Subject: A white sideboard for small homes

Hello,

Our customers have narrow living rooms and halls. They ask for a long, low white sideboard with doors for dishes and drawers for linen. Handles catch on clothes there, so we want none. Anyone must still open each front with one hand, using less than 30 N. The fronts should draw themselves shut, and the doors must open past 95 degrees.

Please keep it 1,500 to 1,850 mm long, at most 450 mm deep and 820 mm high, and under 65 kg so that two people can move it. The shelves take 300 mm plates, and at least 200 mm of each drawer must come clear. The top should look solid: 35 mm or more at its front and ends.

The top carries a 35 kg television, each shelf 8 kg and each drawer 2.5 kg. Top and shelves may not sag more than 3 mm over the years, and the fronts may not start to rub. A robot vacuum must get underneath, so leave 100 mm of height over an unbroken width of 1,200 mm. People will shove the cabinet along the wall with about 200 N.

It stands against a masonry wall in a heated room. It must not tip when a child hangs on an open door, say 200 N at the edge. EN 14749 applies.

We expect to sell 3,000 a year, packed flat. Buyers put it together with a screwdriver and a hexagon key, apart from drilling the wall. Our works cost must stay below 160 euros, with fittings and carton.

We make panel furniture and have a small welding shop. The lacquer booth is our bottleneck. Our boring machines work to a 32 mm pitch, and the tooling money covers jigs and one small press tool, no moulds.

Kind regards

# The design

## What has to be carried

I rate the top at 400 N, each shelf at 100 N and each drawer at 30 N, a little above the request. That is 690 N on a cabinet of 50 to 55 kg, or about 300 N on each of four feet.

Two cases are harder than the dead load. The clear width underneath leaves the middle without support, and a child on a door pulls the cabinet forward.

## Three bays on two legs

The cabinet is 1,660 × 400 × 740 mm, with three bays of 533 mm: door, three drawers, door.

| Question | Chosen | Alternative, and why it loses |
|---|---|---|
| Bays | Three | Two bays, even at the shortest length of 1,500 mm, need 725 mm shelves. At 100 N a 15 mm shelf that long sags 1.9 mm, and about twice that after creep. |
| Support | Two sled legs near the ends | A centre foot splits the floor. Even at 1,850 mm long, each half is under 925 mm wide; 1,200 is asked. |
| Opening | Finger channel above each front | Push latches work against the springs that must keep the fronts shut, and add five bought fittings. |
| Thick top | 15 mm panel on 25 mm strips | Solid 40 mm board adds 14 litres, or 10.5 kg, and brings the cabinet to 61–66 kg. |

The chosen shelf, 531 mm long and 350 mm deep, sags 5 × 100 × 531³ / (384 × 2,700 × 98,400) = 0.7 mm.

## Hanging the middle on the back

I estimate that each divider brings down 440 N, still to be tested. The bottom cannot carry that over the 1,500 mm between the legs: even at 30 mm thick it would sag about 21 mm by itself.

The back can. It is one 3 mm sheet, 617 mm high and standing on edge, with a second moment of 3 × 617³ / 12 = 59 million mm⁴. A 30 mm bottom has 0.9 million, so the sheet would sag about 21 × 0.9 / 59 = 0.3 mm in bending. Five screws join each divider to it, at 440 / 5 = 88 N each. The load stands ahead of the sheet, so it also pulls on the upper screws; that pull must be worked out before release. The back must therefore stay in one piece across all three bays.

## Legs that stand inside the ends

A screwdriver or key needs a straight way to the leg bolts, so they lie 25 mm clear of the runner on both sides, 100 mm apart. The strap that holds them is 144 mm wide. A leg centred further out than 830 − 72 = 758 mm would let it stick out past the cabinet, so I set the legs at 750.

The strap reaches 7 mm under the side, but the offset still bends the bottom. I estimate that its front edge rises 1 mm, and 2 mm after creep. The fronts get a 4 mm gap below.

A 200 N shove along the wall puts 50 N on each post. Over 120 mm of height and 100 mm between bolts, that pulls 50 × 120 / 100 = 60 N on an M6 insert.

## Opening with fingertips

Each front has 24 mm of free height above it. Only 3 mm lies between its rear face and the rail behind, too little for a finger. A 45° bevel opens the upper edge, and a recess 13 mm deep and 22 mm high leaves an upright lip 5 mm thick. The fingers then have 16 mm of room and pull on a square face.

The 60 mm rails close the channels from behind and tie the uprights together. The top rail runs through notches in the dividers.

Bought cup hinges open to 110° and spring shut. Bought self-closing slides, 350 mm long, fit the 377 mm deep uprights and give 250 mm of travel.

## Holding on to the wall

With 200 N at the edge of an open door, the lever ahead of the front glides is at most 0.57 m. The wall fixings sit 0.53 m above the floor, so together they hold about 200 × 0.57 / 0.53 = 215 N, leaving the cabinet's own weight out. Nearly all of it falls on the one beside that door. A slotted bracket inside each side takes a screw through the back into a wall plug, with 5 mm of height setting either way.

## Keeping the shelves in

On plain pins a shelf would lie loose, and a child pulling at its front edge could bring it down with its dishes. Each of its four supports therefore carries an upright peg, 4 mm thick and 6 mm high, that stands in a 6 mm hole under the shelf. A pulled shelf slides 1 mm and catches; it comes out only when lifted off its pegs.

## Sparing the lacquer booth

Cost and booth time decide the materials. Only pieces that show with the fronts shut, and the rails, are lacquered: 12 items a cabinet, counting the glued top as one. The other 17 panels are cut from board that comes white.

| Pieces | Material | Process, and what it asks |
|---|---|---|
| Top panel, front strip, two cross strips | MDF, 15 and 25 mm | Saw, bore and round on the router; glue, sand flush, lacquer as one. The panel's dowel holes, bored in one set-up, place the strips. |
| Bottom, sides | MDF, 15 mm | Saw, router, edge boring, lacquer. Rounded edges hold the lacquer. |
| Three rails | MDF, 15 mm | Saw, bore, lacquer. One 60 × 15 section; only the top rail is rounded, along its lower rear edge. |
| Doors, drawer fronts | MDF, 18 mm | Saw; bore, recess, bevel and round on the router; groove the drawer fronts; lacquer. |
| Dividers, shelves | Melamine-faced MDF, 15 mm; 1 mm ABS band | Saw, band and bore; the dividers are also notched. |
| Drawer sides and backs | Foil-wrapped MDF, 12 mm | Saw, groove, bore. Straight through grooves. |
| Back, drawer bottoms | Coated MDF, 3 mm | Saw; the back is also drilled, countersunk and slotted. |
| Runners, posts | S235 tube, 50 × 10 × 1.5 mm | Mitre, weld in a jig, powder coat after welding. |
| Leg straps | S235, 4 mm | Pierce and blank. At 12,000 a year they earn the one press tool. |

Hinges, slides, cams, dowels, inserts, shelf pins, glides, buffers, brackets, plugs, bolts, washers and screws are bought. Shelf pins, hinge plates and slides all use the 32 mm pitch, with their front holes 37 mm behind the uprights' front edge.

## Building it at home

1. Join the dividers with the two drawer rails.
2. Lay the top rail in the notches, add the sides and turn the cams.
3. Screw on the bottom, then bolt on the legs.
4. Put on the top and turn its cams.
5. Screw on the back with 38 screws, which also squares the carcass.
6. Fix the cabinet to the wall, before any front can pull it over.
7. Lower the shelves onto their pegs, then add doors and drawers.

The bands, slides, inserts, top and legs are fitted, glued or welded at the works.

## Check against the brief

| Target | Verdict |
|---|---|
| 1,500–1,850 × 450 × 820 mm | Met: 1,660 × 400 × 740; only the plugs and their screws go into the wall |
| Under 65 kg | Met: specified at 50.4 kg, and about 55 kg if every board weighs 750 kg/m³ |
| No handles, under 30 N | No handles: met. Force: to be tested; I estimate 21 N for the slides |
| Fronts draw shut | To be tested on the bought springs |
| Doors past 95° | Met: 110° |
| 300 mm plates | Met: shelf 351 mm deep with its band |
| 200 mm of drawer clear | Met: 250 travel − 18 front = 232 mm |
| Top looks 35 mm or more | Met: 40 mm |
| Loads on top, shelves, drawers | Rated above the request; to be tested |
| Sag below 3 mm | Shelves: met by calculation, 0.7 mm, about 1.5 after creep. Top: about 1 mm estimated before creep, to be tested |
| Fronts do not rub | To be tested: 2 mm estimated against a 4 mm gap |
| 100 mm high, 1,200 wide underneath | Met: 111 mm under the bolt heads, 1,450 mm between runners |
| 200 N shove | To be tested: 60 N on an insert that I expect to hold 800 N |
| 200 N on a door; EN 14749 | To be tested, hinges, their screws and the shelf supports included |
| Flat pack, two hand tools | Met, apart from drilling the wall: panels up to 1,660 mm long and 617 mm wide, and two welded legs 120 mm high |
| 160 euros | Not costed: parts, booth time and carton have yet to be added up. Ready-white boards, bought fittings and a single die serve it |

Weak spots that remain:

- With everything open and only the drawers loaded, the unfixed cabinet has only about 20 Nm to spare by my estimate. A child's 200 × 0.57 = 114 Nm would tip it. The wall fixing is a necessity, and its plugs suit masonry only; the instructions must warn the buyer of both.
- The inset legs bend the bottom. If the fronts rub in the test, it must be made thicker.
- The 3 mm drawer bottoms limit each drawer to 3 kg.

design.py (build123d, millimetres) builds the pieces and their assembly, and ends with product, the parts list, where each made piece names the folder of its shop programs. Its other words: bodies: what moves as one, the first standing still; joins: how the copies of a body hold; joints: a tree, each at 0 in the pose drawn; holds_by: the pair that keeps a setting, or hand, or load; stops: copies that meet at the end of a range; loops: pins that close a linkage; order: each copy with the way it comes from, and how far; show: about six seconds of the product at work; carries: the load of its use; yearly: how many are made in a year; spec: the ratings, loads, sizes and flows of such a product.

FILE: design.py
"""Flat-pack handleless sideboard: two doors, three drawers, two sled legs."""
from build123d import *


WIDTH, DEPTH, HEIGHT = 1660, 400, 740
LEFT, RIGHT = HANDS = (-1, 1)

# Carcass
BOARD, TOP_T, LEG_H = 15, 40, 120
THIN, BAND_T = 3, 1  # back and drawer bottoms, and the edge band of the faced boards
FRONT_T, FRONT_PLAY = 18, 2
EDGE_R, FRONT_R = 1, 1.5
FLOOR_Z, CEILING_Z = LEG_H + BOARD, HEIGHT - TOP_T
UPRIGHT_H = CEILING_Z - FLOOR_Z
FACE_Y, REAR_Y = -DEPTH / 2 + FRONT_T + FRONT_PLAY, DEPTH / 2 - THIN
BAY = (WIDTH - 4 * BOARD) / 3
PITCH = BAY + BOARD
DIVIDER_X, SIDE_X = PITCH / 2, 1.5 * PITCH
INNER_W = WIDTH - 2 * BOARD
BAY_X = (-PITCH, 0, PITCH)
UPRIGHT_X = (-SIDE_X, -DIVIDER_X, DIVIDER_X, SIDE_X)

# The top is one board, doubled along its front and ends by strips that sit on its dowels;
# the glue lines are sanded flush and lie under the lacquer
STRIP_T, STRIP_W = TOP_T - BOARD, 36
PANEL_Z, CARCASS_D = HEIGHT - BOARD, DEPTH - THIN
DIVIDER_H, UPRIGHT_TOPS = PANEL_Z - FLOOR_Z, (CEILING_Z, PANEL_Z, PANEL_Z, CEILING_Z)
STRIP_Y, CROSS_Y, CROSS_L = (STRIP_W - DEPTH) / 2, (STRIP_W - THIN) / 2, CARCASS_D - STRIP_W
CROSS_OFFSET = (STRIP_W - BOARD) / 2

# Fronts and finger channels
FRONT_W, FRONT_H, FRONT_GAP, CHANNEL, GRIP = 550, 163, 3, 24, 14
RECESS_L, RECESS_H, RECESS_D, RECESS_CORNER, RECESS_R = FRONT_W - 40, 22, 13, 12, 5  # finger recess behind the bevel
DRAWER_PITCH = FRONT_H + CHANNEL
DOOR_H, DOOR_X = 3 * DRAWER_PITCH - CHANNEL, FRONT_W + FRONT_GAP
FRONT_Y = FACE_Y - FRONT_PLAY
FRONT_Z = [CEILING_Z - n * DRAWER_PITCH for n in (3, 2, 1)]
RAIL_H, RAIL_SETBACK, RAIL_LAP = 60, 1, 6
RAIL_Y = FACE_Y + RAIL_SETBACK + BOARD / 2
TOP_RAIL_Z = CEILING_Z - RAIL_H / 2
DRAWER_RAIL_Z = [z + RAIL_LAP - RAIL_H / 2 for z in FRONT_Z[1:]]
NOTCH_W, NOTCH_H, NOTCH_R = RAIL_SETBACK + BOARD + 0.5, RAIL_H + STRIP_T, 6  # the dividers' seat for the top rail

# Knock-down fittings on the 32 mm system
SYSTEM, SETBACK = 32, 37
PAIR = (-SYSTEM / 2, SYSTEM / 2)
CAM_D, CAM_SET, CAM_THROW = 15, 34, 1
BOLT_HOLE, BOLT_THREAD_D, BOLT_THREAD_L = 7, 4, 10
BOLT_HEAD_D, BOLT_NECK_D, BOLT_REACH = 6, 3.4, 3.5
GLUE_PLAY = 0.08  # dowels are under their holes' size
DOWEL_D, DOWEL_L, LONG_DOWEL_L, DOWEL_IN_FACE, DOWEL_IN_EDGE = 6, 30, 50, 12, 20
PILOT_3, PILOT_35, PILOT_4, CLEAR_3, CLEAR_35, CLEAR_4 = 2, 2.5, 3, 3.2, 4, 4.5
SINK_3, SINK_35, SINK_4 = 6, 7, 8
PILOT_DEPTH, EDGE_PILOT_DEPTH = 12, 27
FIX_Y = (CROSS_Y - 110, CROSS_Y + 110)
DOWEL_Y = (FIX_Y[0] + SYSTEM, FIX_Y[1] - SYSTEM)
STRIP_DOWELS = [(hand * SIDE_X, y) for hand in HANDS for y in DOWEL_Y] + [(x, RAIL_Y) for x in BAY_X]
DIVIDER_DOWELS = [(hand * DIVIDER_X, y) for hand in HANDS for y in DOWEL_Y]

# The back is one sheet, screwed to the rear edges of all six boards; it carries the dividers and stops racking
BACK_INSET, BACK_SCREW_L = 1.5, 20
BACK_PILOT_DEPTH = BACK_SCREW_L - THIN + 1
BACK_SCREW_X = [x + n * 5 * SYSTEM for x in BAY_X for n in (-1, 0, 1)]
BACK_SCREW_Z = [FLOOR_Z + UPRIGHT_H / 2 + n * 3 * SYSTEM for n in range(-2, 3)]
BACK_SCREWS = [(x, z) for x in UPRIGHT_X for z in BACK_SCREW_Z] + [(x, z + BOARD / 2) for x in BACK_SCREW_X for z in (LEG_H, PANEL_Z)]

# An anti-tip bracket inside each side, below rail and hinge, is screwed through the back into a wall plug
BRACKET_L, BRACKET_W, BRACKET_H, BRACKET_T, BRACKET_Z, BRACKET_SCREW_Y = 60, 35, 30, 2, 530, (-30, -50)
ANCHOR_X, ANCHOR_SETTING, ANCHOR_SLOT, WALL_SCREW_L, PLUG_D, PLUG_L = 22, 5, 6, 45, 8, 40
ANCHORS = [(hand * (INNER_W / 2 - ANCHOR_X), BRACKET_Z) for hand in HANDS]

# Shelves on push-in supports for 5 mm system holes
PIN_D, PIN_PLAY, PIN_L, SPOON_W, SPOON_T, PIN_Z = 5, 0.05, 8, 8, 2, 407
PIN_Y = (FACE_Y + SETBACK, FACE_Y + SETBACK + 9 * SYSTEM)
SHELF_PLAY, SHELF_D = 1, 350
SPOON_L, PEG_D, PEG_H, PEG_X = 14, 4, 6, 10  # a peg on each support keeps the shelf from being pulled out
PEG_HOLE, PEG_HOLE_DEPTH = PEG_D + 2 * SHELF_PLAY, PEG_H + 2
SHELF_W, SHELF_Y = BAY - 2 * SHELF_PLAY, REAR_Y - SHELF_PLAY - SHELF_D

# Drawers on ball slides, which take 12.7 to 13.5 of side room
WALL, BOX_L, BOX_H, BOX_Z, BOX_GROOVE_Z, BOX_BACK_Y = 12, 350, 100, 14, 10, 334
SLIDE_ROOM, SLIDE_L, SLIDE_H, SLIDE_T, SLIDE_Z, CLOSER_L, TRAVEL = 13.2, 350, 35, 1.2, 52, 20, 250
CHANNEL_W, SLIDE_RAIL_H, TAB_L = 9.5, 22, 4
SLIDE_SCREW_Y = (SETBACK, SETBACK + 8 * SYSTEM)
BOX_W = BAY - 2 * SLIDE_ROOM - 2 * WALL
BOX_X = (BOX_W + WALL) / 2
BOX_FIX_Z, BOX_GROOVE_W, GROOVE_D = (25, 80), 3.5, 5
TONGUE = GROOVE_D - 0.5
BOX_FLOOR_W, BOX_FLOOR_L = BOX_W + 2 * TONGUE, BOX_BACK_Y - WALL / 2 + 2 * TONGUE
CAM_DEPTH = {BOARD: 12, WALL: 9.5}

# Four-bar cup hinges: 35 x 13 bore, 48/6 screws, plate at 37/32
# Their origin is the inner front arris of the side; a link is (pin in the arm, elbow, pin in the cup)
CUP_D, CUP_DEPTH, CUP_EDGE, CUP_SCREWS, CUP_SCREW_OFFSET, FLANGE_T = 35, 13, 21.5, 48, 6, 1.5
CUP_X = INNER_W / 2 - (DOOR_X + FRONT_W / 2 - CUP_EDGE)
HINGE_Z = (80, DOOR_H - 90)
OUTER_LINK = ((20, 8), (21.5, -4.5), (-4.5, -2.5))
INNER_LINK = ((21.5, -11), (4.5, -11.5), (0, -7))
LINK_W, LINK_H, ARM_H, HINGE_PIN_D = 3.5, 8, 11, 2
PLATE_H, WING_T, ARM_TAIL_T, ARM_SCREW_Y, ARM_END, HEIGHT_SETTING = 10, 2, 3, 52, 58, 2
DOOR_SWING, LINK_SWING = 110, 36  # the door opens 110 degrees to the carcass while the outer link swings 36 the other way
DOOR_OPEN = DOOR_SWING + LINK_SWING  # so the door turns this far on that link
BUFFER_X, BUFFER_Z = 30, DOOR_H - RECESS_H - 6

# Legs of mitred flat tube
LEG_X, LEG_L, TUBE_W, TUBE_H, TUBE_R = 750, 345, 50, 10, 2
GLIDE_D, GLIDE_H, GLIDE_Y = 40, 5, 150
TUBE_WALL, VENT_D = 1.5, 4
POST_Y = (LEG_L - TUBE_H) / 2
# A strap across each post reaches out under the side, and its bolts lie clear of the runner
STRAP_L, STRAP_W, STRAP_T, STRAP_R, STRAP_Y = 144, 60, 4, 5, -20
POST_H = LEG_H - STRAP_T - GLIDE_H
STRAP_BOLTS = [(hand * 50, -12) for hand in HANDS]
LEG_BOLTS = [(hand * LEG_X + x, end * (POST_Y + y)) for hand in HANDS for end in (-1, 1) for x, y in STRAP_BOLTS]
LEG_HOLE, WASHER_T = 6.6, 1.6  # M6
INSERT_D, INSERT_L, INSERT_HOLE, INSERT_DEPTH = 10, 10, 8, 12  # M6 screw-in inserts, set from below

X, Y, Z = Vector(1, 0, 0), Vector(0, 1, 0), Vector(0, 0, 1)
ON_BASE = (Align.CENTER, Align.CENTER, Align.MIN)
HANGING = (Align.CENTER, Align.CENTER, Align.MAX)
FROM_FRONT = (Align.CENTER, Align.MIN, Align.CENTER)
FROM_FRONT_FOOT = (Align.CENTER, Align.MIN, Align.MIN)
FROM_LEFT = (Align.MIN, Align.CENTER, Align.CENTER)
IN_CORNER = (Align.MIN, Align.MAX, Align.CENTER)


def facing(point, z_dir, x_dir=None):
    return Plane(origin=point, x_dir=x_dir, z_dir=z_dir).location


def bore(axis, points, d, depth):
    """Blind holes along an axis, from points on a face."""
    with Locations(*[facing(point, axis) for point in points]):
        Hole(d / 2, depth)


def countersink(normal, points, d, head):
    with Locations(*[facing(point, normal) for point in points]):
        CounterSinkHole(d / 2, head / 2, counter_sink_angle=90)


def cam_place(joint, board):
    """A joint's z runs along its bolt into the board's edge, its x to the face that takes the cam."""
    return joint * Location((board / 2, 0, CAM_SET), (0, 90, 0))


def cam_seats(joints, board):
    with Locations(*joints):
        Hole(BOLT_HOLE / 2, CAM_SET)
    with Locations(*[cam_place(joint, board) for joint in joints]):
        Hole(CAM_D / 2, CAM_DEPTH[board])


def long_board():
    """What top and bottom share: the blank, and the pilots for the back."""
    with BuildPart() as board:
        with Locations((0, -DEPTH / 2)):
            Box(WIDTH, CARCASS_D, BOARD, align=FROM_FRONT_FOOT)
        bore(Y, [(x, REAR_Y, BOARD / 2) for x in BACK_SCREW_X], PILOT_3, BACK_PILOT_DEPTH)
    return board.part


# ---- Top

def make_top_panel():
    """Its holes place every dowel of the top, and with them the strips, the uprights and the rail."""
    with BuildPart() as panel:
        add(long_board())
        fillet(panel.edges().group_by(Axis.Z)[-1], EDGE_R)
        bore(Z, STRIP_DOWELS + DIVIDER_DOWELS, DOWEL_D, DOWEL_IN_FACE)
        bore(Z, [(hand * DIVIDER_X, y) for hand in HANDS for y in FIX_Y], PILOT_4, PILOT_DEPTH)
    return panel.part


def make_front_strip():
    with BuildPart() as strip:
        Box(WIDTH, STRIP_W, STRIP_T, align=ON_BASE)
        fillet(strip.edges().group_by(Axis.Z)[0].sort_by(Axis.Y)[:3], EDGE_R)
        bore(Z, [(x, RAIL_Y - STRIP_Y) for x in BAY_X], DOWEL_D, STRIP_T)
    return strip.part


def make_cross_strip():
    with BuildPart() as strip:
        Box(STRIP_W, CROSS_L, STRIP_T, align=ON_BASE)
        fillet(strip.edges().group_by(Axis.Z)[0].sort_by(Axis.X)[-1], EDGE_R)
        bore(Z, [(CROSS_OFFSET, y - CROSS_Y) for y in FIX_Y], PILOT_4, PILOT_DEPTH)
        bore(Z, [(CROSS_OFFSET, y - CROSS_Y) for y in DOWEL_Y], DOWEL_D, STRIP_T)
    return strip.part


# ---- Carcass

def make_bottom():
    with BuildPart() as bottom:
        add(long_board())
        fillet(bottom.edges().filter_by(Plane.XY).filter_by(lambda edge: edge.length >= CARCASS_D), EDGE_R)
        bore(Z, [(x, y, BOARD) for x in UPRIGHT_X for y in DOWEL_Y], DOWEL_D, DOWEL_IN_FACE)
        bore(Z, LEG_BOLTS, INSERT_HOLE, INSERT_DEPTH)
        countersink(-Z, [(x, y, 0) for x in UPRIGHT_X for y in FIX_Y], CLEAR_4, SINK_4)
    return bottom.part


def spot(face, y, z):
    """A point on an upright's left (-1) or right (1) face, or in its middle (0), z above the floor."""
    return Vector(face * BOARD / 2, y, z - FLOOR_Z)


def upright(shelf_face, front_y, height):
    """What sides and dividers share."""
    with BuildPart() as panel:
        with Locations((0, front_y)):
            Box(BOARD, REAR_Y - front_y, height, align=FROM_FRONT_FOOT)
        bore(X, [spot(shelf_face, y, PIN_Z + n * SYSTEM) for y in PIN_Y for n in (-1, 0, 1)], PIN_D, PIN_L)
        bore(Y, [spot(0, REAR_Y, z) for z in BACK_SCREW_Z], PILOT_3, BACK_PILOT_DEPTH)
        bore(Z, [(0, y, z) for y in DOWEL_Y for z in (0, height)], DOWEL_D, DOWEL_IN_EDGE)
        bore(Z, [(0, y, 0) for y in FIX_Y], PILOT_4, EDGE_PILOT_DEPTH)
        cam_seats([facing((0, y, height), -Z, shelf_face * X) for y in FIX_Y], BOARD)
    return panel.part


def rail_holes(face, heights):
    """Each channel rail takes a cam bolt and, above it, a dowel."""
    bore(X, [spot(face, RAIL_Y, z + PAIR[0]) for z in heights], PILOT_4, PILOT_DEPTH)
    bore(X, [spot(face, RAIL_Y, z + PAIR[1]) for z in heights], DOWEL_D, DOWEL_IN_FACE)


def make_side(hand):
    with BuildPart() as side:
        add(upright(-hand, FACE_Y, UPRIGHT_H))
        fillet(side.edges().filter_by(Axis.Z).group_by(Axis.Y)[0], EDGE_R)
        bore(X, [spot(-hand, FACE_Y + SETBACK, FRONT_Z[0] + z + dz) for z in HINGE_Z for dz in PAIR], PILOT_35, PILOT_DEPTH)
        bore(X, [spot(-hand, REAR_Y + y, BRACKET_Z) for y in BRACKET_SCREW_Y], PILOT_35, PILOT_DEPTH)
        rail_holes(-hand, [TOP_RAIL_Z])
    return side.part


def make_divider(hand):
    with BuildPart() as divider:
        add(upright(hand, FACE_Y + BAND_T, DIVIDER_H))
        with BuildSketch(Plane.YZ), Locations((FACE_Y, DIVIDER_H)):
            RectangleRounded(2 * NOTCH_W, 2 * NOTCH_H, NOTCH_R)
        extrude(amount=BOARD, both=True, mode=Mode.SUBTRACT)
        bore(X, [spot(-hand, FACE_Y + y, z + BOX_Z + SLIDE_Z) for y in SLIDE_SCREW_Y for z in FRONT_Z], PILOT_35, PILOT_DEPTH + 0.5)
        rail_holes(-hand, DRAWER_RAIL_Z)
    return divider.part


def make_left_side():
    return make_side(LEFT)


def make_right_side():
    return make_side(RIGHT)


def make_left_divider():
    return make_divider(LEFT)


def make_right_divider():
    return make_divider(RIGHT)


def rail_joints(length):
    return [facing((hand * length / 2, 0, PAIR[0]), -hand * X, Y) for hand in HANDS]


def make_drawer_rail(length=BAY):
    with BuildPart() as rail:
        Box(length, BOARD, RAIL_H)
        bore(X, [(hand * length / 2, 0, PAIR[1]) for hand in HANDS], DOWEL_D, DOWEL_IN_EDGE)
        cam_seats(rail_joints(length), BOARD)
    return rail.part


def make_top_rail():
    with BuildPart() as rail:
        add(make_drawer_rail(INNER_W))
        fillet(rail.edges().group_by(Axis.Z)[0].sort_by(Axis.Y)[-1], NOTCH_R)
        bore(Z, [(x, 0, RAIL_H / 2) for x in BAY_X], DOWEL_D, DOWEL_IN_EDGE)
    return rail.part


def make_back():
    """The wall is marked and screwed through its two slots; z counts from the floor."""
    with BuildPart() as back:
        with Locations((0, 0, LEG_H + BACK_INSET)):
            Box(WIDTH - 2 * BACK_INSET, THIN, HEIGHT - LEG_H - 2 * BACK_INSET, align=FROM_FRONT_FOOT)
        countersink(Y, [(x, THIN, z) for x, z in BACK_SCREWS], CLEAR_3, SINK_3)
        with BuildSketch(Plane.XZ), Locations(ANCHORS):
            SlotCenterToCenter(2 * ANCHOR_SETTING, ANCHOR_SLOT, rotation=90)
        extrude(amount=-THIN, mode=Mode.SUBTRACT)
    return back.part


def make_shelf():
    with BuildPart() as shelf:
        Box(SHELF_W, SHELF_D, BOARD, align=FROM_FRONT_FOOT)
        bore(Z, [(hand * (BAY / 2 - PEG_X), y - SHELF_Y) for hand in HANDS for y in PIN_Y], PEG_HOLE, PEG_HOLE_DEPTH)
    return shelf.part


def edge_band(width, height):
    with BuildPart() as band:
        Box(width, BAND_T, height, align=FROM_FRONT_FOOT)
    return band.part


def make_divider_band():
    return edge_band(BOARD, DIVIDER_H - NOTCH_H)


def make_shelf_band():
    return edge_band(SHELF_W, BOARD)


# ---- Doors and drawers

def finger_recess():
    with BuildPart() as recess:
        with BuildSketch(Plane.XZ):
            RectangleRounded(RECESS_L, 2 * RECESS_H, RECESS_CORNER)
        extrude(amount=RECESS_D)
        fillet(recess.edges().group_by(Axis.Y)[0], RECESS_R)
    return recess.part


def front(height):
    """Behind its upper edge a front is bevelled, and recessed to leave an upright lip; the origin is at the foot of its rear face."""
    recess = finger_recess()
    with BuildPart() as panel:
        Box(FRONT_W, FRONT_T, height, align=(Align.CENTER, Align.MAX, Align.MIN))
        chamfer(panel.edges().group_by(Axis.Y)[-1].sort_by(Axis.Z)[-1], GRIP)
        fillet(panel.edges().group_by(Axis.Y)[0], FRONT_R)
        with Locations((0, 0, height)):
            add(recess, mode=Mode.SUBTRACT)
    return panel.part


def make_door(hand):
    cup = FRONT_W / 2 - CUP_EDGE
    with BuildPart() as door:
        add(front(DOOR_H))
        bore(Y, [(hand * cup, 0, z) for z in HINGE_Z], CUP_D, CUP_DEPTH)
        bore(Y, [(hand * (cup - CUP_SCREW_OFFSET), 0, z + n * CUP_SCREWS / 2) for z in HINGE_Z for n in (-1, 1)], PILOT_35, PILOT_DEPTH + 1)
    return door.part


def make_left_door():
    return make_door(LEFT)


def make_right_door():
    return make_door(RIGHT)


def make_drawer_front():
    with BuildPart() as panel:
        add(front(FRONT_H))
        with BuildSketch(Plane.XZ), Locations((0, BOX_Z + BOX_GROOVE_Z)):
            SlotCenterToCenter(BOX_W + 2 * GROOVE_D, BOX_GROOVE_W)
        extrude(amount=GROOVE_D, mode=Mode.SUBTRACT)
        bore(Y, [(hand * BOX_X, 0, BOX_Z + z) for hand in HANDS for z in BOX_FIX_Z], PILOT_4, PILOT_DEPTH)
    return panel.part


def box_joints(hand):
    return [facing((0, 0, z), Y, hand * X) for z in BOX_FIX_Z]


def make_drawer_side(hand):
    outside = hand * WALL / 2
    with BuildPart() as side:
        Box(WALL, BOX_L, BOX_H, align=FROM_FRONT_FOOT)
        with Locations((-outside, 0, BOX_GROOVE_Z)):
            Box(2 * GROOVE_D, BOX_L, BOX_GROOVE_W, align=FROM_FRONT, mode=Mode.SUBTRACT)
        cam_seats(box_joints(hand), WALL)
        bore(X, [(outside, FRONT_PLAY + y, SLIDE_Z) for y in SLIDE_SCREW_Y], PILOT_35, WALL - 3)
        countersink(hand * X, [(outside, BOX_BACK_Y, z) for z in BOX_FIX_Z], CLEAR_35, SINK_35)
    return side.part


def make_left_drawer_side():
    return make_drawer_side(LEFT)


def make_right_drawer_side():
    return make_drawer_side(RIGHT)


def make_drawer_back():
    with BuildPart() as back:
        Box(BOX_W, WALL, BOX_H, align=ON_BASE)
        with Locations((0, -WALL / 2, BOX_GROOVE_Z)):
            Box(BOX_W, 2 * GROOVE_D, BOX_GROOVE_W, mode=Mode.SUBTRACT)
        bore(X, [(hand * BOX_W / 2, 0, z) for hand in HANDS for z in BOX_FIX_Z], PILOT_35, EDGE_PILOT_DEPTH)
    return back.part


def make_drawer_bottom():
    with BuildPart() as bottom:
        Box(BOX_FLOOR_W, BOX_FLOOR_L, THIN, align=FROM_FRONT_FOOT)
    return bottom.part


# ---- Legs

def flat_tube(plane, length):
    with BuildPart() as tube:
        with BuildSketch(plane):
            RectangleRounded(TUBE_W, TUBE_H, TUBE_R)
            offset(amount=-TUBE_WALL, mode=Mode.SUBTRACT)
        extrude(amount=length)
    return tube.part


def make_runner():
    with BuildPart() as runner:
        add(flat_tube(Plane.XZ.offset(-LEG_L / 2), LEG_L))
        for end in (-1, 1):
            split(bisect_by=Plane((0, end * POST_Y, 0), z_dir=(0, -end, -1)))
    return runner.part


def make_post():
    with BuildPart() as post:
        add(flat_tube(Plane.XY.offset(-TUBE_H / 2), POST_H))
        split(bisect_by=Plane((0, 0, 0), z_dir=(0, 1, 1)))
    return post.part


def make_leg_strap():
    """The origin lies over the middle of its post."""
    with BuildPart() as strap:
        with BuildSketch(), Locations((0, STRAP_Y)):
            RectangleRounded(STRAP_L, STRAP_W, STRAP_R)
        extrude(amount=-STRAP_T)
        with Locations(STRAP_BOLTS):
            Hole(LEG_HOLE / 2)
        Hole(VENT_D / 2)
    return strap.part


# ---- Bought fittings

def turned(outline):
    with BuildPart() as piece:
        with BuildSketch(Plane.XZ):
            Polygon(*outline, align=None)
        revolve(axis=Axis.Z)
    return piece.part


def make_wood_screw(d, length):
    return turned([(0, -length), (d / 2, 1.2 * d - length), (d / 2, -d / 2), (d, 0), (0, 0)])


def make_pan_screw(d, length, point=0):
    r = d / 2
    return turned([(0, -length), (0.2 * r if point else r, -length), (r, point + 0.1 - length), (r, 0), (0.94 * d, 0), (0.94 * d, 0.45 * d), (0.6 * d, 0.8 * d), (0, 0.8 * d)])

def make_dowel(length):
    with BuildPart() as dowel:
        Cylinder((DOWEL_D - GLUE_PLAY) / 2, length, align=ON_BASE)
        chamfer(dowel.edges().filter_by(GeomType.CIRCLE), 0.5)
    return dowel.part


def make_shelf_pin():
    """A smooth pin, pushed in by hand; the shelf's end keeps it in by its collar, and its upright peg holds the shelf."""
    with BuildPart() as pin:
        Cylinder((PIN_D - PIN_PLAY) / 2, PIN_L - 0.5, align=HANGING)
        Cylinder(SPOON_W / 2, SHELF_PLAY - 0.2, align=ON_BASE)
        Box(SPOON_W, SPOON_T, SPOON_L, align=ON_BASE)
        with Locations(facing((0, 0, PEG_X), Y)):
            Cylinder(PEG_D / 2, SPOON_T / 2 + PEG_H, align=ON_BASE)
    return pin.part

def make_leg_bolt():
    return turned([(0, -16), (3, -16), (3, 0), (5.25, 0), (4.75, 1.3), (2.1, 3.3), (0, 3.3)])


def make_leg_washer():
    return turned([(3.2, 0), (6, 0), (6, WASHER_T), (3.2, WASHER_T)])


def make_leg_insert():
    return turned([(3, 0), (INSERT_D / 2, 0), (INSERT_D / 2, -INSERT_L), (3, -INSERT_L)])


def make_glide():
    with BuildPart() as glide:
        Cylinder(GLIDE_D / 2, GLIDE_H, align=HANGING)
        fillet(glide.edges().sort_by(Axis.Z)[0], EDGE_R)
    return glide.part


def make_buffer():
    height = FRONT_PLAY + RAIL_SETBACK
    return turned([(0, 0), (0, -height), (3.4, -height), (4, 0)])


def make_cam_bolt():
    head, shoulder = CAM_SET - BOLT_REACH, CAM_SET - CAM_D / 2 - 1
    with BuildPart() as bolt:
        Cylinder(BOLT_THREAD_D / 2, BOLT_THREAD_L, align=HANGING)
        Cylinder(BOLT_HOLE / 2 - 0.1, shoulder, align=ON_BASE)
        Cylinder(BOLT_NECK_D / 2, head, align=ON_BASE)
        with Locations((0, 0, head)):
            Cylinder(BOLT_HEAD_D / 2, 2.5, align=ON_BASE)
    return bolt.part


def make_cam(board):
    """Its eccentric chamber draws the bolt's head in during half a turn."""
    slot, ramp = BOLT_NECK_D + 0.2, Vector(BOLT_REACH + CAM_THROW / 2, BOLT_HEAD_D / 2).length
    with BuildPart() as cam:
        Cylinder(CAM_D / 2 - 0.15, CAM_DEPTH[board], align=HANGING)
        Box(8, 1.4, 3, mode=Mode.SUBTRACT)
        with Locations((-CAM_THROW / 2, 0, (BOLT_HEAD_D - board) / 2 + 0.2)):
            Cylinder(ramp, board, align=HANGING, mode=Mode.SUBTRACT)
        with Locations((0, -slot / 2, -board / 2)):
            Box(CAM_D, CAM_D, slot, align=FROM_FRONT, mode=Mode.SUBTRACT)
            Box(CAM_D, slot, board, align=(Align.MAX, Align.MIN, Align.MAX), mode=Mode.SUBTRACT)
    return cam.part


def make_wall_bracket():
    """Its origin is the corner between side and back; the slot takes up the height of the wall plug."""
    with BuildPart() as bracket:
        Box(BRACKET_T, BRACKET_L, BRACKET_H, align=IN_CORNER)
        Box(BRACKET_W, BRACKET_T, BRACKET_H, align=IN_CORNER)
        bore(X, [(0, y, 0) for y in BRACKET_SCREW_Y], CLEAR_35, BRACKET_T)
        with BuildSketch(Plane.XZ), Locations((ANCHOR_X, 0)):
            SlotCenterToCenter(2 * ANCHOR_SETTING, ANCHOR_SLOT, rotation=90)
        extrude(amount=BRACKET_T, mode=Mode.SUBTRACT)
    return bracket.part


def make_wall_plug():
    return turned([(1.8, 0), (PLUG_D / 2, 0), (PLUG_D / 2, -PLUG_L), (1.8, -PLUG_L)])


def slide_section(start, end, height, mode=Mode.ADD):
    with Locations((start, 0)):
        Rectangle(end - start, height, align=(Align.MIN, Align.CENTER), mode=mode)


def make_slide_channel():
    """The fixed member, with the self-closing unit at its rear end and the stop tab at its front."""
    with BuildPart() as channel:
        with BuildSketch(Plane.XZ):
            slide_section(0, CHANNEL_W, SLIDE_H)
            slide_section(SLIDE_T, CHANNEL_W - SLIDE_T, SLIDE_H - 2 * SLIDE_T, Mode.SUBTRACT)
            slide_section(SLIDE_T, CHANNEL_W, SLIDE_RAIL_H + 2, Mode.SUBTRACT)
        extrude(amount=-SLIDE_L)
        Box(6.5, TAB_L, 8, align=(Align.MIN, Align.MIN, Align.CENTER))
        with Locations((0, SLIDE_L)):
            Box(CHANNEL_W, CLOSER_L, SLIDE_H, align=(Align.MIN, Align.MAX, Align.CENTER))
        bore(X, [(0, y, 0) for y in SLIDE_SCREW_Y], CLEAR_35, SLIDE_T)
    return channel.part


def make_slide_rail():
    """The moving member with its ball cages; its sprung catch meets the stop tab, and is pressed aside to fit the drawer."""
    with BuildPart() as rail:
        with BuildSketch(Plane.XZ):
            slide_section(SLIDE_T + 0.1, CHANNEL_W - SLIDE_T - 0.1, SLIDE_H - 2 * SLIDE_T - 0.2)
            slide_section(SLIDE_T + 0.1, SLIDE_ROOM, SLIDE_RAIL_H)
            slide_section(0, SLIDE_ROOM - SLIDE_T, SLIDE_RAIL_H - 2 * SLIDE_T, Mode.SUBTRACT)
        extrude(amount=CLOSER_L - SLIDE_L)
        with Locations((SLIDE_ROOM, TAB_L + TRAVEL)):
            Box(8, 6, 8, align=(Align.MAX, Align.MIN, Align.CENTER))
        bore(X, [(SLIDE_ROOM, y, 0) for y in SLIDE_SCREW_Y], CLEAR_35, SLIDE_T)
    return rail.part


def make_hinge_plate():
    """Its slots set the door's height."""
    with BuildPart() as plate:
        with Locations((0, SETBACK)):
            Box(WING_T, 16, SYSTEM + 14, align=FROM_LEFT)
            Box(PLATE_H, 2 * (ARM_END - SETBACK), ARM_H, align=FROM_LEFT)
        with BuildSketch(Plane.YZ), Locations([(SETBACK, dz) for dz in PAIR]):
            SlotCenterToCenter(2 * HEIGHT_SETTING, CLEAR_35, rotation=90)
        extrude(amount=WING_T, mode=Mode.SUBTRACT)
        bore(X, [(0, ARM_SCREW_Y, 0)], 4, PLATE_H)
    return plate.part


def make_hinge_arm():
    """Its forked tail slides under the plate's screw, which sets the door's depth."""
    # The closing spring, the damper and the screw that sets the side gap lie inside it and are left out
    tail = PLATE_H + ARM_TAIL_T
    with BuildPart() as arm:
        with BuildSketch():
            Polygon((19, -12), (20.5, -13.5), (22.5, -13.5), (23.5, -12.5), (23.5, 30), (tail, 45), (tail, ARM_END), (PLATE_H, ARM_END), (PLATE_H, 16), (17, 8), align=None)
        extrude(amount=ARM_H / 2, both=True)
        with Locations((20, -2)):
            Box(30, 30, LINK_H + 0.3, mode=Mode.SUBTRACT)
        with Locations(OUTER_LINK[0], INNER_LINK[0]):
            Cylinder(HINGE_PIN_D / 2, ARM_H)
        with BuildSketch(Plane.YZ), Locations((ARM_END, 0)):
            SlotCenterToCenter(2 * (ARM_END - ARM_SCREW_Y), 4.2)
        extrude(amount=tail, mode=Mode.SUBTRACT)
    return arm.part


def make_hinge_link(points):
    with BuildPart() as link:
        with BuildSketch():
            for ends in (points[:2], points[1:]):
                SlotArc(Edge.make_line(*ends), LINK_W)
            with Locations(points[0], points[-1]):
                Circle(HINGE_PIN_D / 2 + 0.03, mode=Mode.SUBTRACT)
        extrude(amount=LINK_H / 2, both=True)
    return link.part


def make_hinge_cup():
    rim = Plane.XZ.offset(FRONT_PLAY).shift_origin((CUP_X, -FRONT_PLAY, 0))
    with BuildPart() as cup:
        with BuildSketch(rim):
            Circle(CUP_D / 2 - 0.25)
        extrude(amount=CUP_DEPTH - 0.2)
        with BuildSketch(rim), Locations((CUP_SCREW_OFFSET, 0)):
            SlotCenterToCenter(CUP_SCREWS, 16, rotation=90)
            with GridLocations(0, CUP_SCREWS, 1, 2):
                Circle(CLEAR_35 / 2, mode=Mode.SUBTRACT)
        extrude(amount=-FLANGE_T)
        with BuildSketch(rim):
            Circle(CUP_D / 2 - 0.6)
            Rectangle(CUP_D, ARM_H + 1, mode=Mode.INTERSECT)
        extrude(amount=CUP_DEPTH - 1, both=True, mode=Mode.SUBTRACT)
        with Locations(OUTER_LINK[-1], INNER_LINK[-1]):
            Cylinder(HINGE_PIN_D / 2, ARM_H + 2)
    return cup.part


# ---- Where the fittings sit. The right-hand ones are the left-hand ones turned over.

TURN = {LEFT: Rot(0, 0, 0), RIGHT: Rot(0, 180, 0)}
HINGES = [Pos(hand * INNER_W / 2, FACE_Y, FRONT_Z[0] + z) * TURN[hand] for hand in HANDS for z in HINGE_Z]
SLIDES = [Pos(hand * BAY / 2, FACE_Y, z + BOX_Z + SLIDE_Z) * TURN[hand] for z in FRONT_Z for hand in HANDS]
BOXES = [Pos(0, FRONT_Y, z + BOX_Z) for z in FRONT_Z]
RAILS = [(Pos(0, RAIL_Y, z), BAY) for z in DRAWER_RAIL_Z] + [(Pos(0, RAIL_Y, TOP_RAIL_Z), INNER_W)]
RAIL_JOINTS = [place * joint for place, length in RAILS for joint in rail_joints(length)]
TOP_JOINTS = [facing((x, y, z), -Z, face * X) for x, z, face in zip(UPRIGHT_X, UPRIGHT_TOPS, (1, -1, 1, -1)) for y in FIX_Y]
BOX_JOINTS = [box * Pos(hand * BOX_X, 0, 0) * joint for box in BOXES for hand in HANDS for joint in box_joints(hand)]
CAMS = [cam_place(joint, BOARD) for joint in RAIL_JOINTS + TOP_JOINTS]
DRAWER_CAMS = [cam_place(joint, WALL) for joint in BOX_JOINTS]
BRACKETS = [Pos(hand * INNER_W / 2, REAR_Y, BRACKET_Z) * TURN[hand] for hand in HANDS]
POSTS = [Location((hand * LEG_X, 0, 0), (0, 0, turn)) * Pos(0, POST_Y, 0) for hand in HANDS for turn in (0, 180)]

if __name__ == "__main__":
    cross_strip, drawer_rail, shelf = make_cross_strip(), make_drawer_rail(), make_shelf()
    divider_band, shelf_band = make_divider_band(), make_shelf_band()
    drawer_front, drawer_back, drawer_bottom = make_drawer_front(), make_drawer_back(), make_drawer_bottom()
    left_drawer_side, right_drawer_side = make_left_drawer_side(), make_right_drawer_side()
    runner, post, strap = make_runner(), make_post(), make_leg_strap()
    cam, drawer_cam, cam_bolt = make_cam(BOARD), make_cam(WALL), make_cam_bolt()
    dowel, long_dowel, shelf_pin = make_dowel(DOWEL_L), make_dowel(LONG_DOWEL_L), make_shelf_pin()
    bottom_screw, drawer_screw, back_screw = make_wood_screw(4, 40), make_wood_screw(3.5, 35), make_wood_screw(3, BACK_SCREW_L)
    fitting_screw, rail_screw, wall_screw = make_pan_screw(3.5, 13, 2.7), make_pan_screw(3.5, 9.5, 2.7), make_pan_screw(4.8, WALL_SCREW_L, 3.7)
    arm_screw, leg_bolt, washer, insert = make_pan_screw(4, 10), make_leg_bolt(), make_leg_washer(), make_leg_insert()
    glide, buffer = make_glide(), make_buffer()
    bracket, plug, channel, slide_rail = make_wall_bracket(), make_wall_plug(), make_slide_channel(), make_slide_rail()
    plate, arm, cup = make_hinge_plate(), make_hinge_arm(), make_hinge_cup()
    outer_link, inner_link = make_hinge_link(OUTER_LINK), make_hinge_link(INNER_LINK)
    sunk = Pos(0, 0, -DOWEL_IN_FACE)

    assembly = Compound(children=[
        Location((0, 0, LEG_H)) * make_bottom(),  # Bottom-1
        Location((-SIDE_X, 0, FLOOR_Z)) * make_left_side(),  # Left side-1
        Location((SIDE_X, 0, FLOOR_Z)) * make_right_side(),  # Right side-1
        Location((-DIVIDER_X, 0, FLOOR_Z)) * make_left_divider(),  # Left divider-1
        Location((DIVIDER_X, 0, FLOOR_Z)) * make_right_divider(),  # Right divider-1
        *[Pos(hand * DIVIDER_X, FACE_Y, FLOOR_Z) * divider_band for hand in HANDS],  # Divider band
        Location((0, 0, PANEL_Z)) * make_top_panel(),  # Top panel-1
        Location((0, STRIP_Y, CEILING_Z)) * make_front_strip(),  # Front strip-1
        *[Location((hand * (SIDE_X - CROSS_OFFSET), CROSS_Y, CEILING_Z), (0, 0, 180 * (hand == LEFT))) * cross_strip for hand in HANDS],  # Cross strip
        Location((0, RAIL_Y, TOP_RAIL_Z)) * make_top_rail(),  # Top rail-1
        *[Pos(0, RAIL_Y, z) * drawer_rail for z in DRAWER_RAIL_Z],  # Drawer rail
        Location((0, REAR_Y, 0)) * make_back(),  # Back-1
        *[Pos(hand * PITCH, SHELF_Y, PIN_Z + SPOON_T / 2) * shelf for hand in HANDS],  # Shelf
        *[Pos(hand * PITCH, SHELF_Y - BAND_T, PIN_Z + SPOON_T / 2) * shelf_band for hand in HANDS],  # Shelf band
        Location((-DOOR_X, FRONT_Y, FRONT_Z[0])) * make_left_door(),  # Left door-1
        Location((DOOR_X, FRONT_Y, FRONT_Z[0])) * make_right_door(),  # Right door-1
        *[Pos(0, FRONT_Y, z) * drawer_front for z in FRONT_Z],  # Drawer front
        *[box * Pos(-BOX_X, 0, 0) * left_drawer_side for box in BOXES],  # Left drawer side
        *[box * Pos(BOX_X, 0, 0) * right_drawer_side for box in BOXES],  # Right drawer side
        *[box * Pos(0, BOX_BACK_Y, 0) * drawer_back for box in BOXES],  # Drawer back
        *[box * Pos(0, -TONGUE, BOX_GROOVE_Z - BOX_GROOVE_W / 2) * drawer_bottom for box in BOXES],  # Drawer bottom
        *[Pos(hand * LEG_X, 0, GLIDE_H + TUBE_H / 2) * runner for hand in HANDS],  # Runner
        *[place * Pos(0, 0, GLIDE_H + TUBE_H / 2) * post for place in POSTS],  # Post
        *[place * Pos(0, 0, LEG_H) * strap for place in POSTS],  # Leg strap
        *[Pos(hand * LEG_X, end * GLIDE_Y, GLIDE_H) * glide for hand in HANDS for end in (-1, 1)],  # Glide
        *[facing((x, y, LEG_H), -Z) * insert for x, y in LEG_BOLTS],  # Leg insert
        *[Pos(x, y, LEG_H - STRAP_T - WASHER_T) * washer for x, y in LEG_BOLTS],  # Leg washer
        *[facing((x, y, LEG_H - STRAP_T - WASHER_T), -Z) * leg_bolt for x, y in LEG_BOLTS],  # Leg bolt
        *[joint * cam_bolt for joint in RAIL_JOINTS + TOP_JOINTS + BOX_JOINTS],  # Cam bolt
        *[place * cam for place in CAMS],  # Cam
        *[place * drawer_cam for place in DRAWER_CAMS],  # Drawer cam
        *[Pos(0, 0, SYSTEM) * joint * sunk * dowel for joint in RAIL_JOINTS],  # Dowel
        *[Pos(x, y, FLOOR_Z) * sunk * dowel for x in UPRIGHT_X for y in DOWEL_Y],  # Dowel
        *[facing((x, y, PANEL_Z), -Z) * sunk * dowel for x, y in DIVIDER_DOWELS],  # Dowel
        *[facing((x, y, PANEL_Z), -Z) * sunk * long_dowel for x, y in STRIP_DOWELS],  # Long dowel
        *[facing((x, y, LEG_H), -Z) * bottom_screw for x in UPRIGHT_X for y in FIX_Y],  # Bottom screw
        *[box * facing((hand * (BOX_W / 2 + WALL), BOX_BACK_Y, z), hand * X) * drawer_screw for box in BOXES for hand in HANDS for z in BOX_FIX_Z],  # Drawer screw
        *[facing((x + end * BAY / 2, y, PIN_Z), -end * X, -end * Y) * shelf_pin for x in BAY_X[::2] for end in (-1, 1) for y in PIN_Y],  # Shelf pin
        *[facing((x, REAR_Y + THIN, z), Y) * back_screw for x, z in BACK_SCREWS],  # Back screw
        *[place * bracket for place in BRACKETS],  # Wall bracket
        *[place * facing((BRACKET_T, y, 0), X) * fitting_screw for place in BRACKETS for y in BRACKET_SCREW_Y],  # Bracket screw
        *[place * facing((ANCHOR_X, -BRACKET_T, 0), -Y) * wall_screw for place in BRACKETS],  # Wall screw
        *[place * facing((ANCHOR_X, THIN, 0), -Y) * plug for place in BRACKETS],  # Wall plug
        *[place * channel for place in SLIDES],  # Slide channel
        *[place * slide_rail for place in SLIDES],  # Slide rail
        *[place * facing((SLIDE_T, y, 0), X) * fitting_screw for place in SLIDES for y in SLIDE_SCREW_Y],  # Channel screw
        *[place * facing((SLIDE_ROOM - SLIDE_T, y, 0), -X) * rail_screw for place in SLIDES for y in SLIDE_SCREW_Y],  # Rail screw
        *[place * plate for place in HINGES],  # Hinge plate
        *[place * arm for place in HINGES],  # Hinge arm
        *[place * outer_link for place in HINGES],  # Outer link
        *[place * inner_link for place in HINGES],  # Inner link
        *[place * cup for place in HINGES],  # Hinge cup
        *[place * facing((WING_T, SETBACK, dz), X) * fitting_screw for place in HINGES for dz in PAIR],  # Plate screw
        *[place * facing((PLATE_H + ARM_TAIL_T, ARM_SCREW_Y, 0), X) * arm_screw for place in HINGES],  # Arm screw
        *[place * facing((CUP_X + CUP_SCREW_OFFSET, FLANGE_T - FRONT_PLAY, n * CUP_SCREWS / 2), Y) * fitting_screw for place in HINGES for n in (-1, 1)],  # Cup screw
        *[facing((hand * (DOOR_X - FRONT_W / 2 + BUFFER_X), FRONT_Y, FRONT_Z[0] + BUFFER_Z), -Y) * buffer for hand in HANDS],  # Buffer
    ])


# ---- The product: joins, joints and order of assembly. k counts doors from the left and drawers from below.

def some(name, first, count=1, step=1):
    return [f"{name}-{first + n * step}" for n in range(count)]


def put(copies, way, travel=60):
    return {"put": copies, "from": list(way), "travel": travel}


def group(name, steps, way, travel):
    return [{"group": name, "steps": steps}, put([f"@{name}"], way, travel)]


def lock(name, places, first, count, way_out=()):
    """Each cam is dropped into its bore and given half a turn."""
    return [{"put": [f"{name}-{n}"], "path": [list(40 * cam.z_axis.direction), *way_out], "turn": {"at": list(cam.position), "axis": list(cam.z_axis.direction), "angle": -180}}
            for n, cam in enumerate(places[first - 1:first - 1 + count], first)]


def divider_steps(k, name, inward):
    return [{"put": [name]},
            put(some("Divider band", 1 + k), -Y),
            put(some("Slide channel", 1 + k, 3, 2), inward),
            put(some("Channel screw", 1 + 2 * k, 3, 4) + some("Channel screw", 2 + 2 * k, 3, 4), inward),
            put(some("Cam bolt", 1 + k, 2, 2) + some("Dowel", 1 + k, 2, 2), inward)]


def side_steps(k, name, inward):
    return [{"put": [name]},
            put(some("Hinge plate", 1 + 2 * k, 2) + some("Wall bracket", 1 + k), inward),
            put(some("Plate screw", 1 + 4 * k, 4) + some("Arm screw", 1 + 2 * k, 2) + some("Bracket screw", 1 + 2 * k, 2), inward),
            put(some("Cam bolt", 5 + k) + some("Dowel", 5 + k), inward)]


def leg_steps(k):
    return [{"put": some("Runner", 1 + k)}, put(some("Post", 1 + 2 * k, 2), Z), put(some("Leg strap", 1 + 2 * k, 2), Z), put(some("Glide", 1 + 2 * k, 2), -Z)]


def shelf_steps(k):
    return [{"put": some("Shelf", 1 + k)}, put(some("Shelf band", 1 + k), -Y)]


def door_steps(k, name):
    hinges = [put([f"{part}-{n}" for part in ("Hinge cup", "Outer link", "Inner link", "Hinge arm")], Y) for n in (1 + 2 * k, 2 + 2 * k)]
    return [{"put": [name]}, *hinges, put(some("Cup screw", 1 + 4 * k, 4) + some("Buffer", 1 + k), Y)]

def drawer_steps(k):
    steps = [{"put": some("Drawer back", 1 + k)}]
    for n, (name, out) in enumerate((("Left drawer side", -X), ("Right drawer side", X))):
        steps += [put(some(name, 1 + k), out), put(some("Drawer screw", 1 + 4 * k + 2 * n, 2) + some("Slide rail", 1 + 2 * k + n), out),
                  put(some("Rail screw", 1 + 4 * k + 2 * n, 2), out)]
    return [*steps, put(some("Drawer bottom", 1 + k), -Y, BOX_L),
            *group(f"front {k + 1}", [{"put": some("Drawer front", 1 + k)}, put(some("Cam bolt", 15 + 4 * k, 4), Y)], -Y, 60),
            *lock("Drawer cam", DRAWER_CAMS, 1 + 4 * k, 4)]


def drawer_body(k):
    return ([f"{name}-{k + 1}" for name in ("Drawer front", "Left drawer side", "Right drawer side", "Drawer back", "Drawer bottom")]
            + some("Slide rail", 1 + 2 * k, 2) + some("Cam bolt", 15 + 4 * k, 4)
            + [copy for name in ("Drawer cam", "Drawer screw", "Rail screw") for copy in some(name, 1 + 4 * k, 4)])


def made(material, finish, *names):
    return {name: {"folder": name.lower().replace(" ", "_"), "material": material, "finish": finish} for name in names}


def hinge_pin(k, point):
    return {"at": list((HINGES[2 * k] * Pos(*point)).position), "axis": [0, 0, HANDS[k]]}


DOORS = list(enumerate(("left", "right")))
DRAWERS = list(enumerate(("lower drawer", "middle drawer", "upper drawer")))
STRIPS = ["Front strip-1", *some("Cross strip", 1, 2)]

UPRIGHTS = ["Left side-1", "Left divider-1", "Right divider-1", "Right side-1"]
SIDES, DIVIDERS = UPRIGHTS[::3], UPRIGHTS[1:3]
DOWELLED = [  # the two pieces that each dowel ties together
    *[(divider, rail) for rail in some("Drawer rail", 1, 2) for divider in DIVIDERS],
    *[(side, "Top rail-1") for side in SIDES],
    *[(panel, "Bottom-1") for panel in UPRIGHTS for _ in DOWEL_Y],
    *[(divider, "Top panel-1") for divider in DIVIDERS for _ in DOWEL_Y],
]
LONG_DOWELLED = [*[pair for pair in zip(STRIPS[1:], SIDES) for _ in DOWEL_Y], *[("Front strip-1", "Top rail-1") for _ in BAY_X]]  # and the top panel
HINGE = {"bought": "soft-close concealed cup hinge 35 mm, 110 degrees, full overlay", "material": "steel DC01", "finish": "nickel"}
SLIDE = {"bought": "self-closing ball drawer slide 35 x 350", "material": "steel DC01", "finish": "zinc steel"}

product = {
    "name": "Handleless sideboard with two doors and three drawers",
    "yearly": 3000,
    "pieces": {
        **made("MDF", "white paint", "Bottom", "Left side", "Right side", "Top panel", "Front strip", "Cross strip",
               "Top rail", "Drawer rail", "Left door", "Right door", "Drawer front"),
        **made("MDF", "white plastic", "Left divider", "Right divider", "Shelf", "Left drawer side", "Right drawer side", "Drawer back", "Drawer bottom", "Back"),
        **made("ABS", "white plastic", "Divider band", "Shelf band"),
        **made("mild steel S235", "black paint", "Runner", "Post", "Leg strap"),
        "Glide": {"bought": "self-adhesive floor pad 40 x 5", "material": "rubber", "finish": "black rubber"},
        "Buffer": {"bought": "FOOT 8x3", "finish": "white rubber"},
        "Leg insert": {"bought": f"screw-in insert for wood, M6 x {INSERT_L}", "material": "zinc", "finish": "zinc steel",
                       "threads": [{"male": male, "d": d, "pitch": pitch, "from": [0, 0, 0], "to": [0, 0, -INSERT_L]} for male, d, pitch in ((False, 6, 1), (True, INSERT_D, -2.5))]},
        "Leg washer": {"bought": "ISO7089 M6"},
        "Leg bolt": {"bought": "ISO7380 M6x16"},
        "Cam bolt": {"bought": "cam connector bolt 34 mm", "material": "cold-heading steel C10C", "finish": "zinc steel",
                     "threads": [{"male": True, "d": BOLT_THREAD_D, "pitch": -1.8, "from": [0, 0, 0], "to": [0, 0, -BOLT_THREAD_L]}]},
        "Cam": {"bought": "connector cam 15 x 12", "material": "zinc", "finish": "zinc steel"},
        "Drawer cam": {"bought": "connector cam 15 x 9.5", "material": "zinc", "finish": "zinc steel"},
        "Dowel": {"bought": "fluted beech dowel 6 x 30", "material": "beech", "finish": "beech"},
        "Long dowel": {"bought": "fluted beech dowel 6 x 50", "material": "beech", "finish": "beech"},
        "Shelf pin": {"bought": "spoon shelf support with upright peg, smooth 5 mm pin", "material": "mild steel S235", "finish": "nickel"},
        "Wall bracket": {"bought": f"slotted anti-tip angle bracket {BRACKET_L} x {BRACKET_W} x {BRACKET_H}", "material": "steel DC01", "finish": "zinc steel"},
        "Wall plug": {"bought": f"nylon wall plug {PLUG_D} x {PLUG_L}", "material": "PA6", "finish": "grey plastic"},
        "Bottom screw": {"bought": "WOOD 4x40"},
        "Drawer screw": {"bought": "WOOD 3.5x35"},
        "Back screw": {"bought": f"WOOD 3x{BACK_SCREW_L}"},
        "Arm screw": {"bought": "ISO7045 M4x10"},
        **{name: {"bought": "TAPPING 3.5x13"} for name in ("Channel screw", "Plate screw", "Cup screw", "Bracket screw")},
        "Rail screw": {"bought": "TAPPING 3.5x9.5"},
        "Wall screw": {"bought": f"TAPPING 4.8x{WALL_SCREW_L}"},
        "Slide channel": SLIDE | {"grams": 160},
        "Slide rail": SLIDE | {"grams": 110},
        "Hinge plate": {"bought": "cruciform hinge mounting plate 37/32", "material": "steel DC01", "finish": "nickel", "grams": 18,
                        "threads": [{"male": False, "d": 4, "pitch": 0.7, "from": [0, ARM_SCREW_Y, 0], "to": [PLATE_H, ARM_SCREW_Y, 0]}]},
        "Hinge arm": HINGE | {"grams": 35}, "Hinge cup": HINGE | {"grams": 25}, "Outer link": HINGE, "Inner link": HINGE,
    },
    "bodies": {
        "carcass": ["Bottom-1"],
        **{f"{side} door": [f"{side.title()} door-1", *some("Hinge cup", 1 + 2 * k, 2), *some("Cup screw", 1 + 4 * k, 4), f"Buffer-{k + 1}"] for k, side in DOORS},
        **{f"{side} {link} links": some(f"{link.title()} link", 1 + 2 * k, 2) for k, side in DOORS for link in ("outer", "inner")},
        **{name: drawer_body(k) for k, name in DRAWERS},
    },
    "joins": [
        *[[strip, "Top panel-1", "glue"] for strip in STRIPS],
        *[[strip, "Front strip-1", "glue"] for strip in STRIPS[1:]],
        *[[f"Divider band-{n}", divider, "glue"] for n, divider in enumerate(DIVIDERS, 1)],
        *[[f"Shelf band-{n}", f"Shelf-{n}", "glue"] for n in (1, 2)],
        # MIG welds, dressed flush at the mitres
        *[[f"Post-{n + 1}", other, "weld"] for n in range(4) for other in (f"Runner-{n // 2 + 1}", f"Leg strap-{n + 1}")],
        *[[f"Glide-{n + 1}", f"Runner-{n // 2 + 1}", "glue"] for n in range(4)],
        *[[f"Buffer-{k + 1}", f"{side.title()} door-1", "glue"] for k, side in DOORS],
        *[[f"Dowel-{n}", panel, "glue"] for n, pair in enumerate(DOWELLED, 1) for panel in pair],
        *[[f"Long dowel-{n}", panel, "glue"] for n, pair in enumerate(LONG_DOWELLED, 1) for panel in ("Top panel-1", *pair)],
        *[[f"Shelf-{n // 4 + 1}", f"Shelf pin-{n + 1}", "rests"] for n in range(8)],
    ],
    "joints": [
        # A door opens 110 degrees to the carcass; its range is counted from the swinging outer link
        *[joint for k, side in DOORS for joint in (
            {"name": f"{side} outer links", "type": "hinge", "on": "carcass", "moves": f"{side} outer links", **hinge_pin(k, OUTER_LINK[0])},
            {"name": f"{side} door", "type": "hinge", "on": f"{side} outer links", "moves": f"{side} door", **hinge_pin(k, OUTER_LINK[-1]),
             "range": [0, DOOR_OPEN], "holds_by": [f"Hinge cup-{1 + 2 * k}", f"Outer link-{1 + 2 * k}"]},
            {"name": f"{side} inner links", "type": "hinge", "on": "carcass", "moves": f"{side} inner links", **hinge_pin(k, INNER_LINK[0])})],
        *[{"name": name, "type": "slide", "on": "carcass", "moves": name, "at": list(SLIDES[2 * k].position), "axis": [0, -1, 0],
           "range": [0, TRAVEL], "holds_by": [f"Slide rail-{1 + 2 * k}", f"Slide channel-{1 + 2 * k}"]} for k, name in DRAWERS],
    ],
    "loops": [{"between": [f"{side} inner links", f"{side} door"], **hinge_pin(k, INNER_LINK[-1])} for k, side in DOORS],
    "stops": [
        *[{"joint": f"{side} door", "at": 0, "between": [f"Buffer-{k + 1}", "Top rail-1"]} for k, side in DOORS],
        *[{"joint": f"{side} door", "at": DOOR_OPEN, "between": [f"Hinge cup-{1 + 2 * k}", f"Outer link-{1 + 2 * k}"]} for k, side in DOORS],
        *[{"joint": name, "at": end, "between": [f"Slide rail-{1 + 2 * k}", f"Slide channel-{1 + 2 * k}"]} for k, name in DRAWERS for end in (0, TRAVEL)],
    ],
    "order": [
        *divider_steps(0, "Left divider-1", X),
        put(some("Drawer rail", 1, 2), X),
        *group("right divider", divider_steps(1, "Right divider-1", -X), X, 60),
        put(["Top rail-1"], Z, 100),
        *group("left side", side_steps(0, "Left side-1", X), -X, 60),
        *group("right side", side_steps(1, "Right side-1", -X), X, 60),
        *lock("Cam", CAMS, 1, 6),
        put(some("Dowel", 7, 8), -Z),
        *group("bottom", [{"put": ["Bottom-1"]}, put(some("Leg insert", 1, 8), -Z)], -Z, 60),
        put(some("Bottom screw", 1, 8), -Z),
        *group("left leg", leg_steps(0), -Z, 60), *group("right leg", leg_steps(1), -Z, 60),
        put(some("Leg washer", 1, 8), -Z, 20), put(some("Leg bolt", 1, 8), -Z, 20),
        put(some("Dowel", 15, 4), Z),
        *group("top", [{"put": ["Top panel-1"]}, put(some("Long dowel", 1, 7), -Z), put(STRIPS[:1], -Z), put(STRIPS[1:], -Z), put(some("Cam bolt", 7, 8), -Z)], Z, 60),
        *lock("Cam", CAMS, 7, 8, [[0, DEPTH, 0]]),
        put(["Back-1"], Y), put(some("Back screw", 1, len(BACK_SCREWS)), Y, 30),
        # The carcass is fixed to the wall before doors and drawers go on
        put(some("Wall plug", 1, 2), Y), put(some("Wall screw", 1, 2), -Y),
        put(some("Shelf pin", 1, 2, 4) + some("Shelf pin", 2, 2, 4), X, 20), put(some("Shelf pin", 3, 2, 4) + some("Shelf pin", 4, 2, 4), -X, 20),
        # A shelf goes in above its pegs and is lowered onto them
        *[step for k, name in enumerate(("left shelf", "right shelf"))
          for step in ({"group": name, "steps": shelf_steps(k)}, {"put": [f"@{name}"], "path": [[0, 0, 50], [0, -DEPTH, 0]]})],
        *group("left door", door_steps(0, "Left door-1"), -Y, 100),
        *group("right door", door_steps(1, "Right door-1"), -Y, 100),
        # The factory fits bands, slides and inserts, glues up the top and welds the legs beforehand; each is listed where it is needed
        *[step for k, name in DRAWERS for step in group(name, drawer_steps(k), -Y, DEPTH)],
    ],
    "show": [
        {"move": {"left door": DOOR_OPEN, "right door": DOOR_OPEN}, "seconds": 1.5},
        {"move": {"lower drawer": TRAVEL, "middle drawer": 170, "upper drawer": 90}, "seconds": 1.5},
        {"move": {name: 0 for _, name in DRAWERS}, "seconds": 1.5},
        {"move": {"left door": 0, "right door": 0}, "seconds": 1.5},
    ],
    "carries": [{"on": ["Top panel-1"], "newtons": 400}, {"on": some("Shelf", 1, 2), "newtons": 2 * 100}, {"on": some("Drawer bottom", 1, 3), "newtons": 3 * 30}],
    "spec": {"size": [WIDTH, DEPTH + PLUG_L, HEIGHT], "grams": 50400},
}
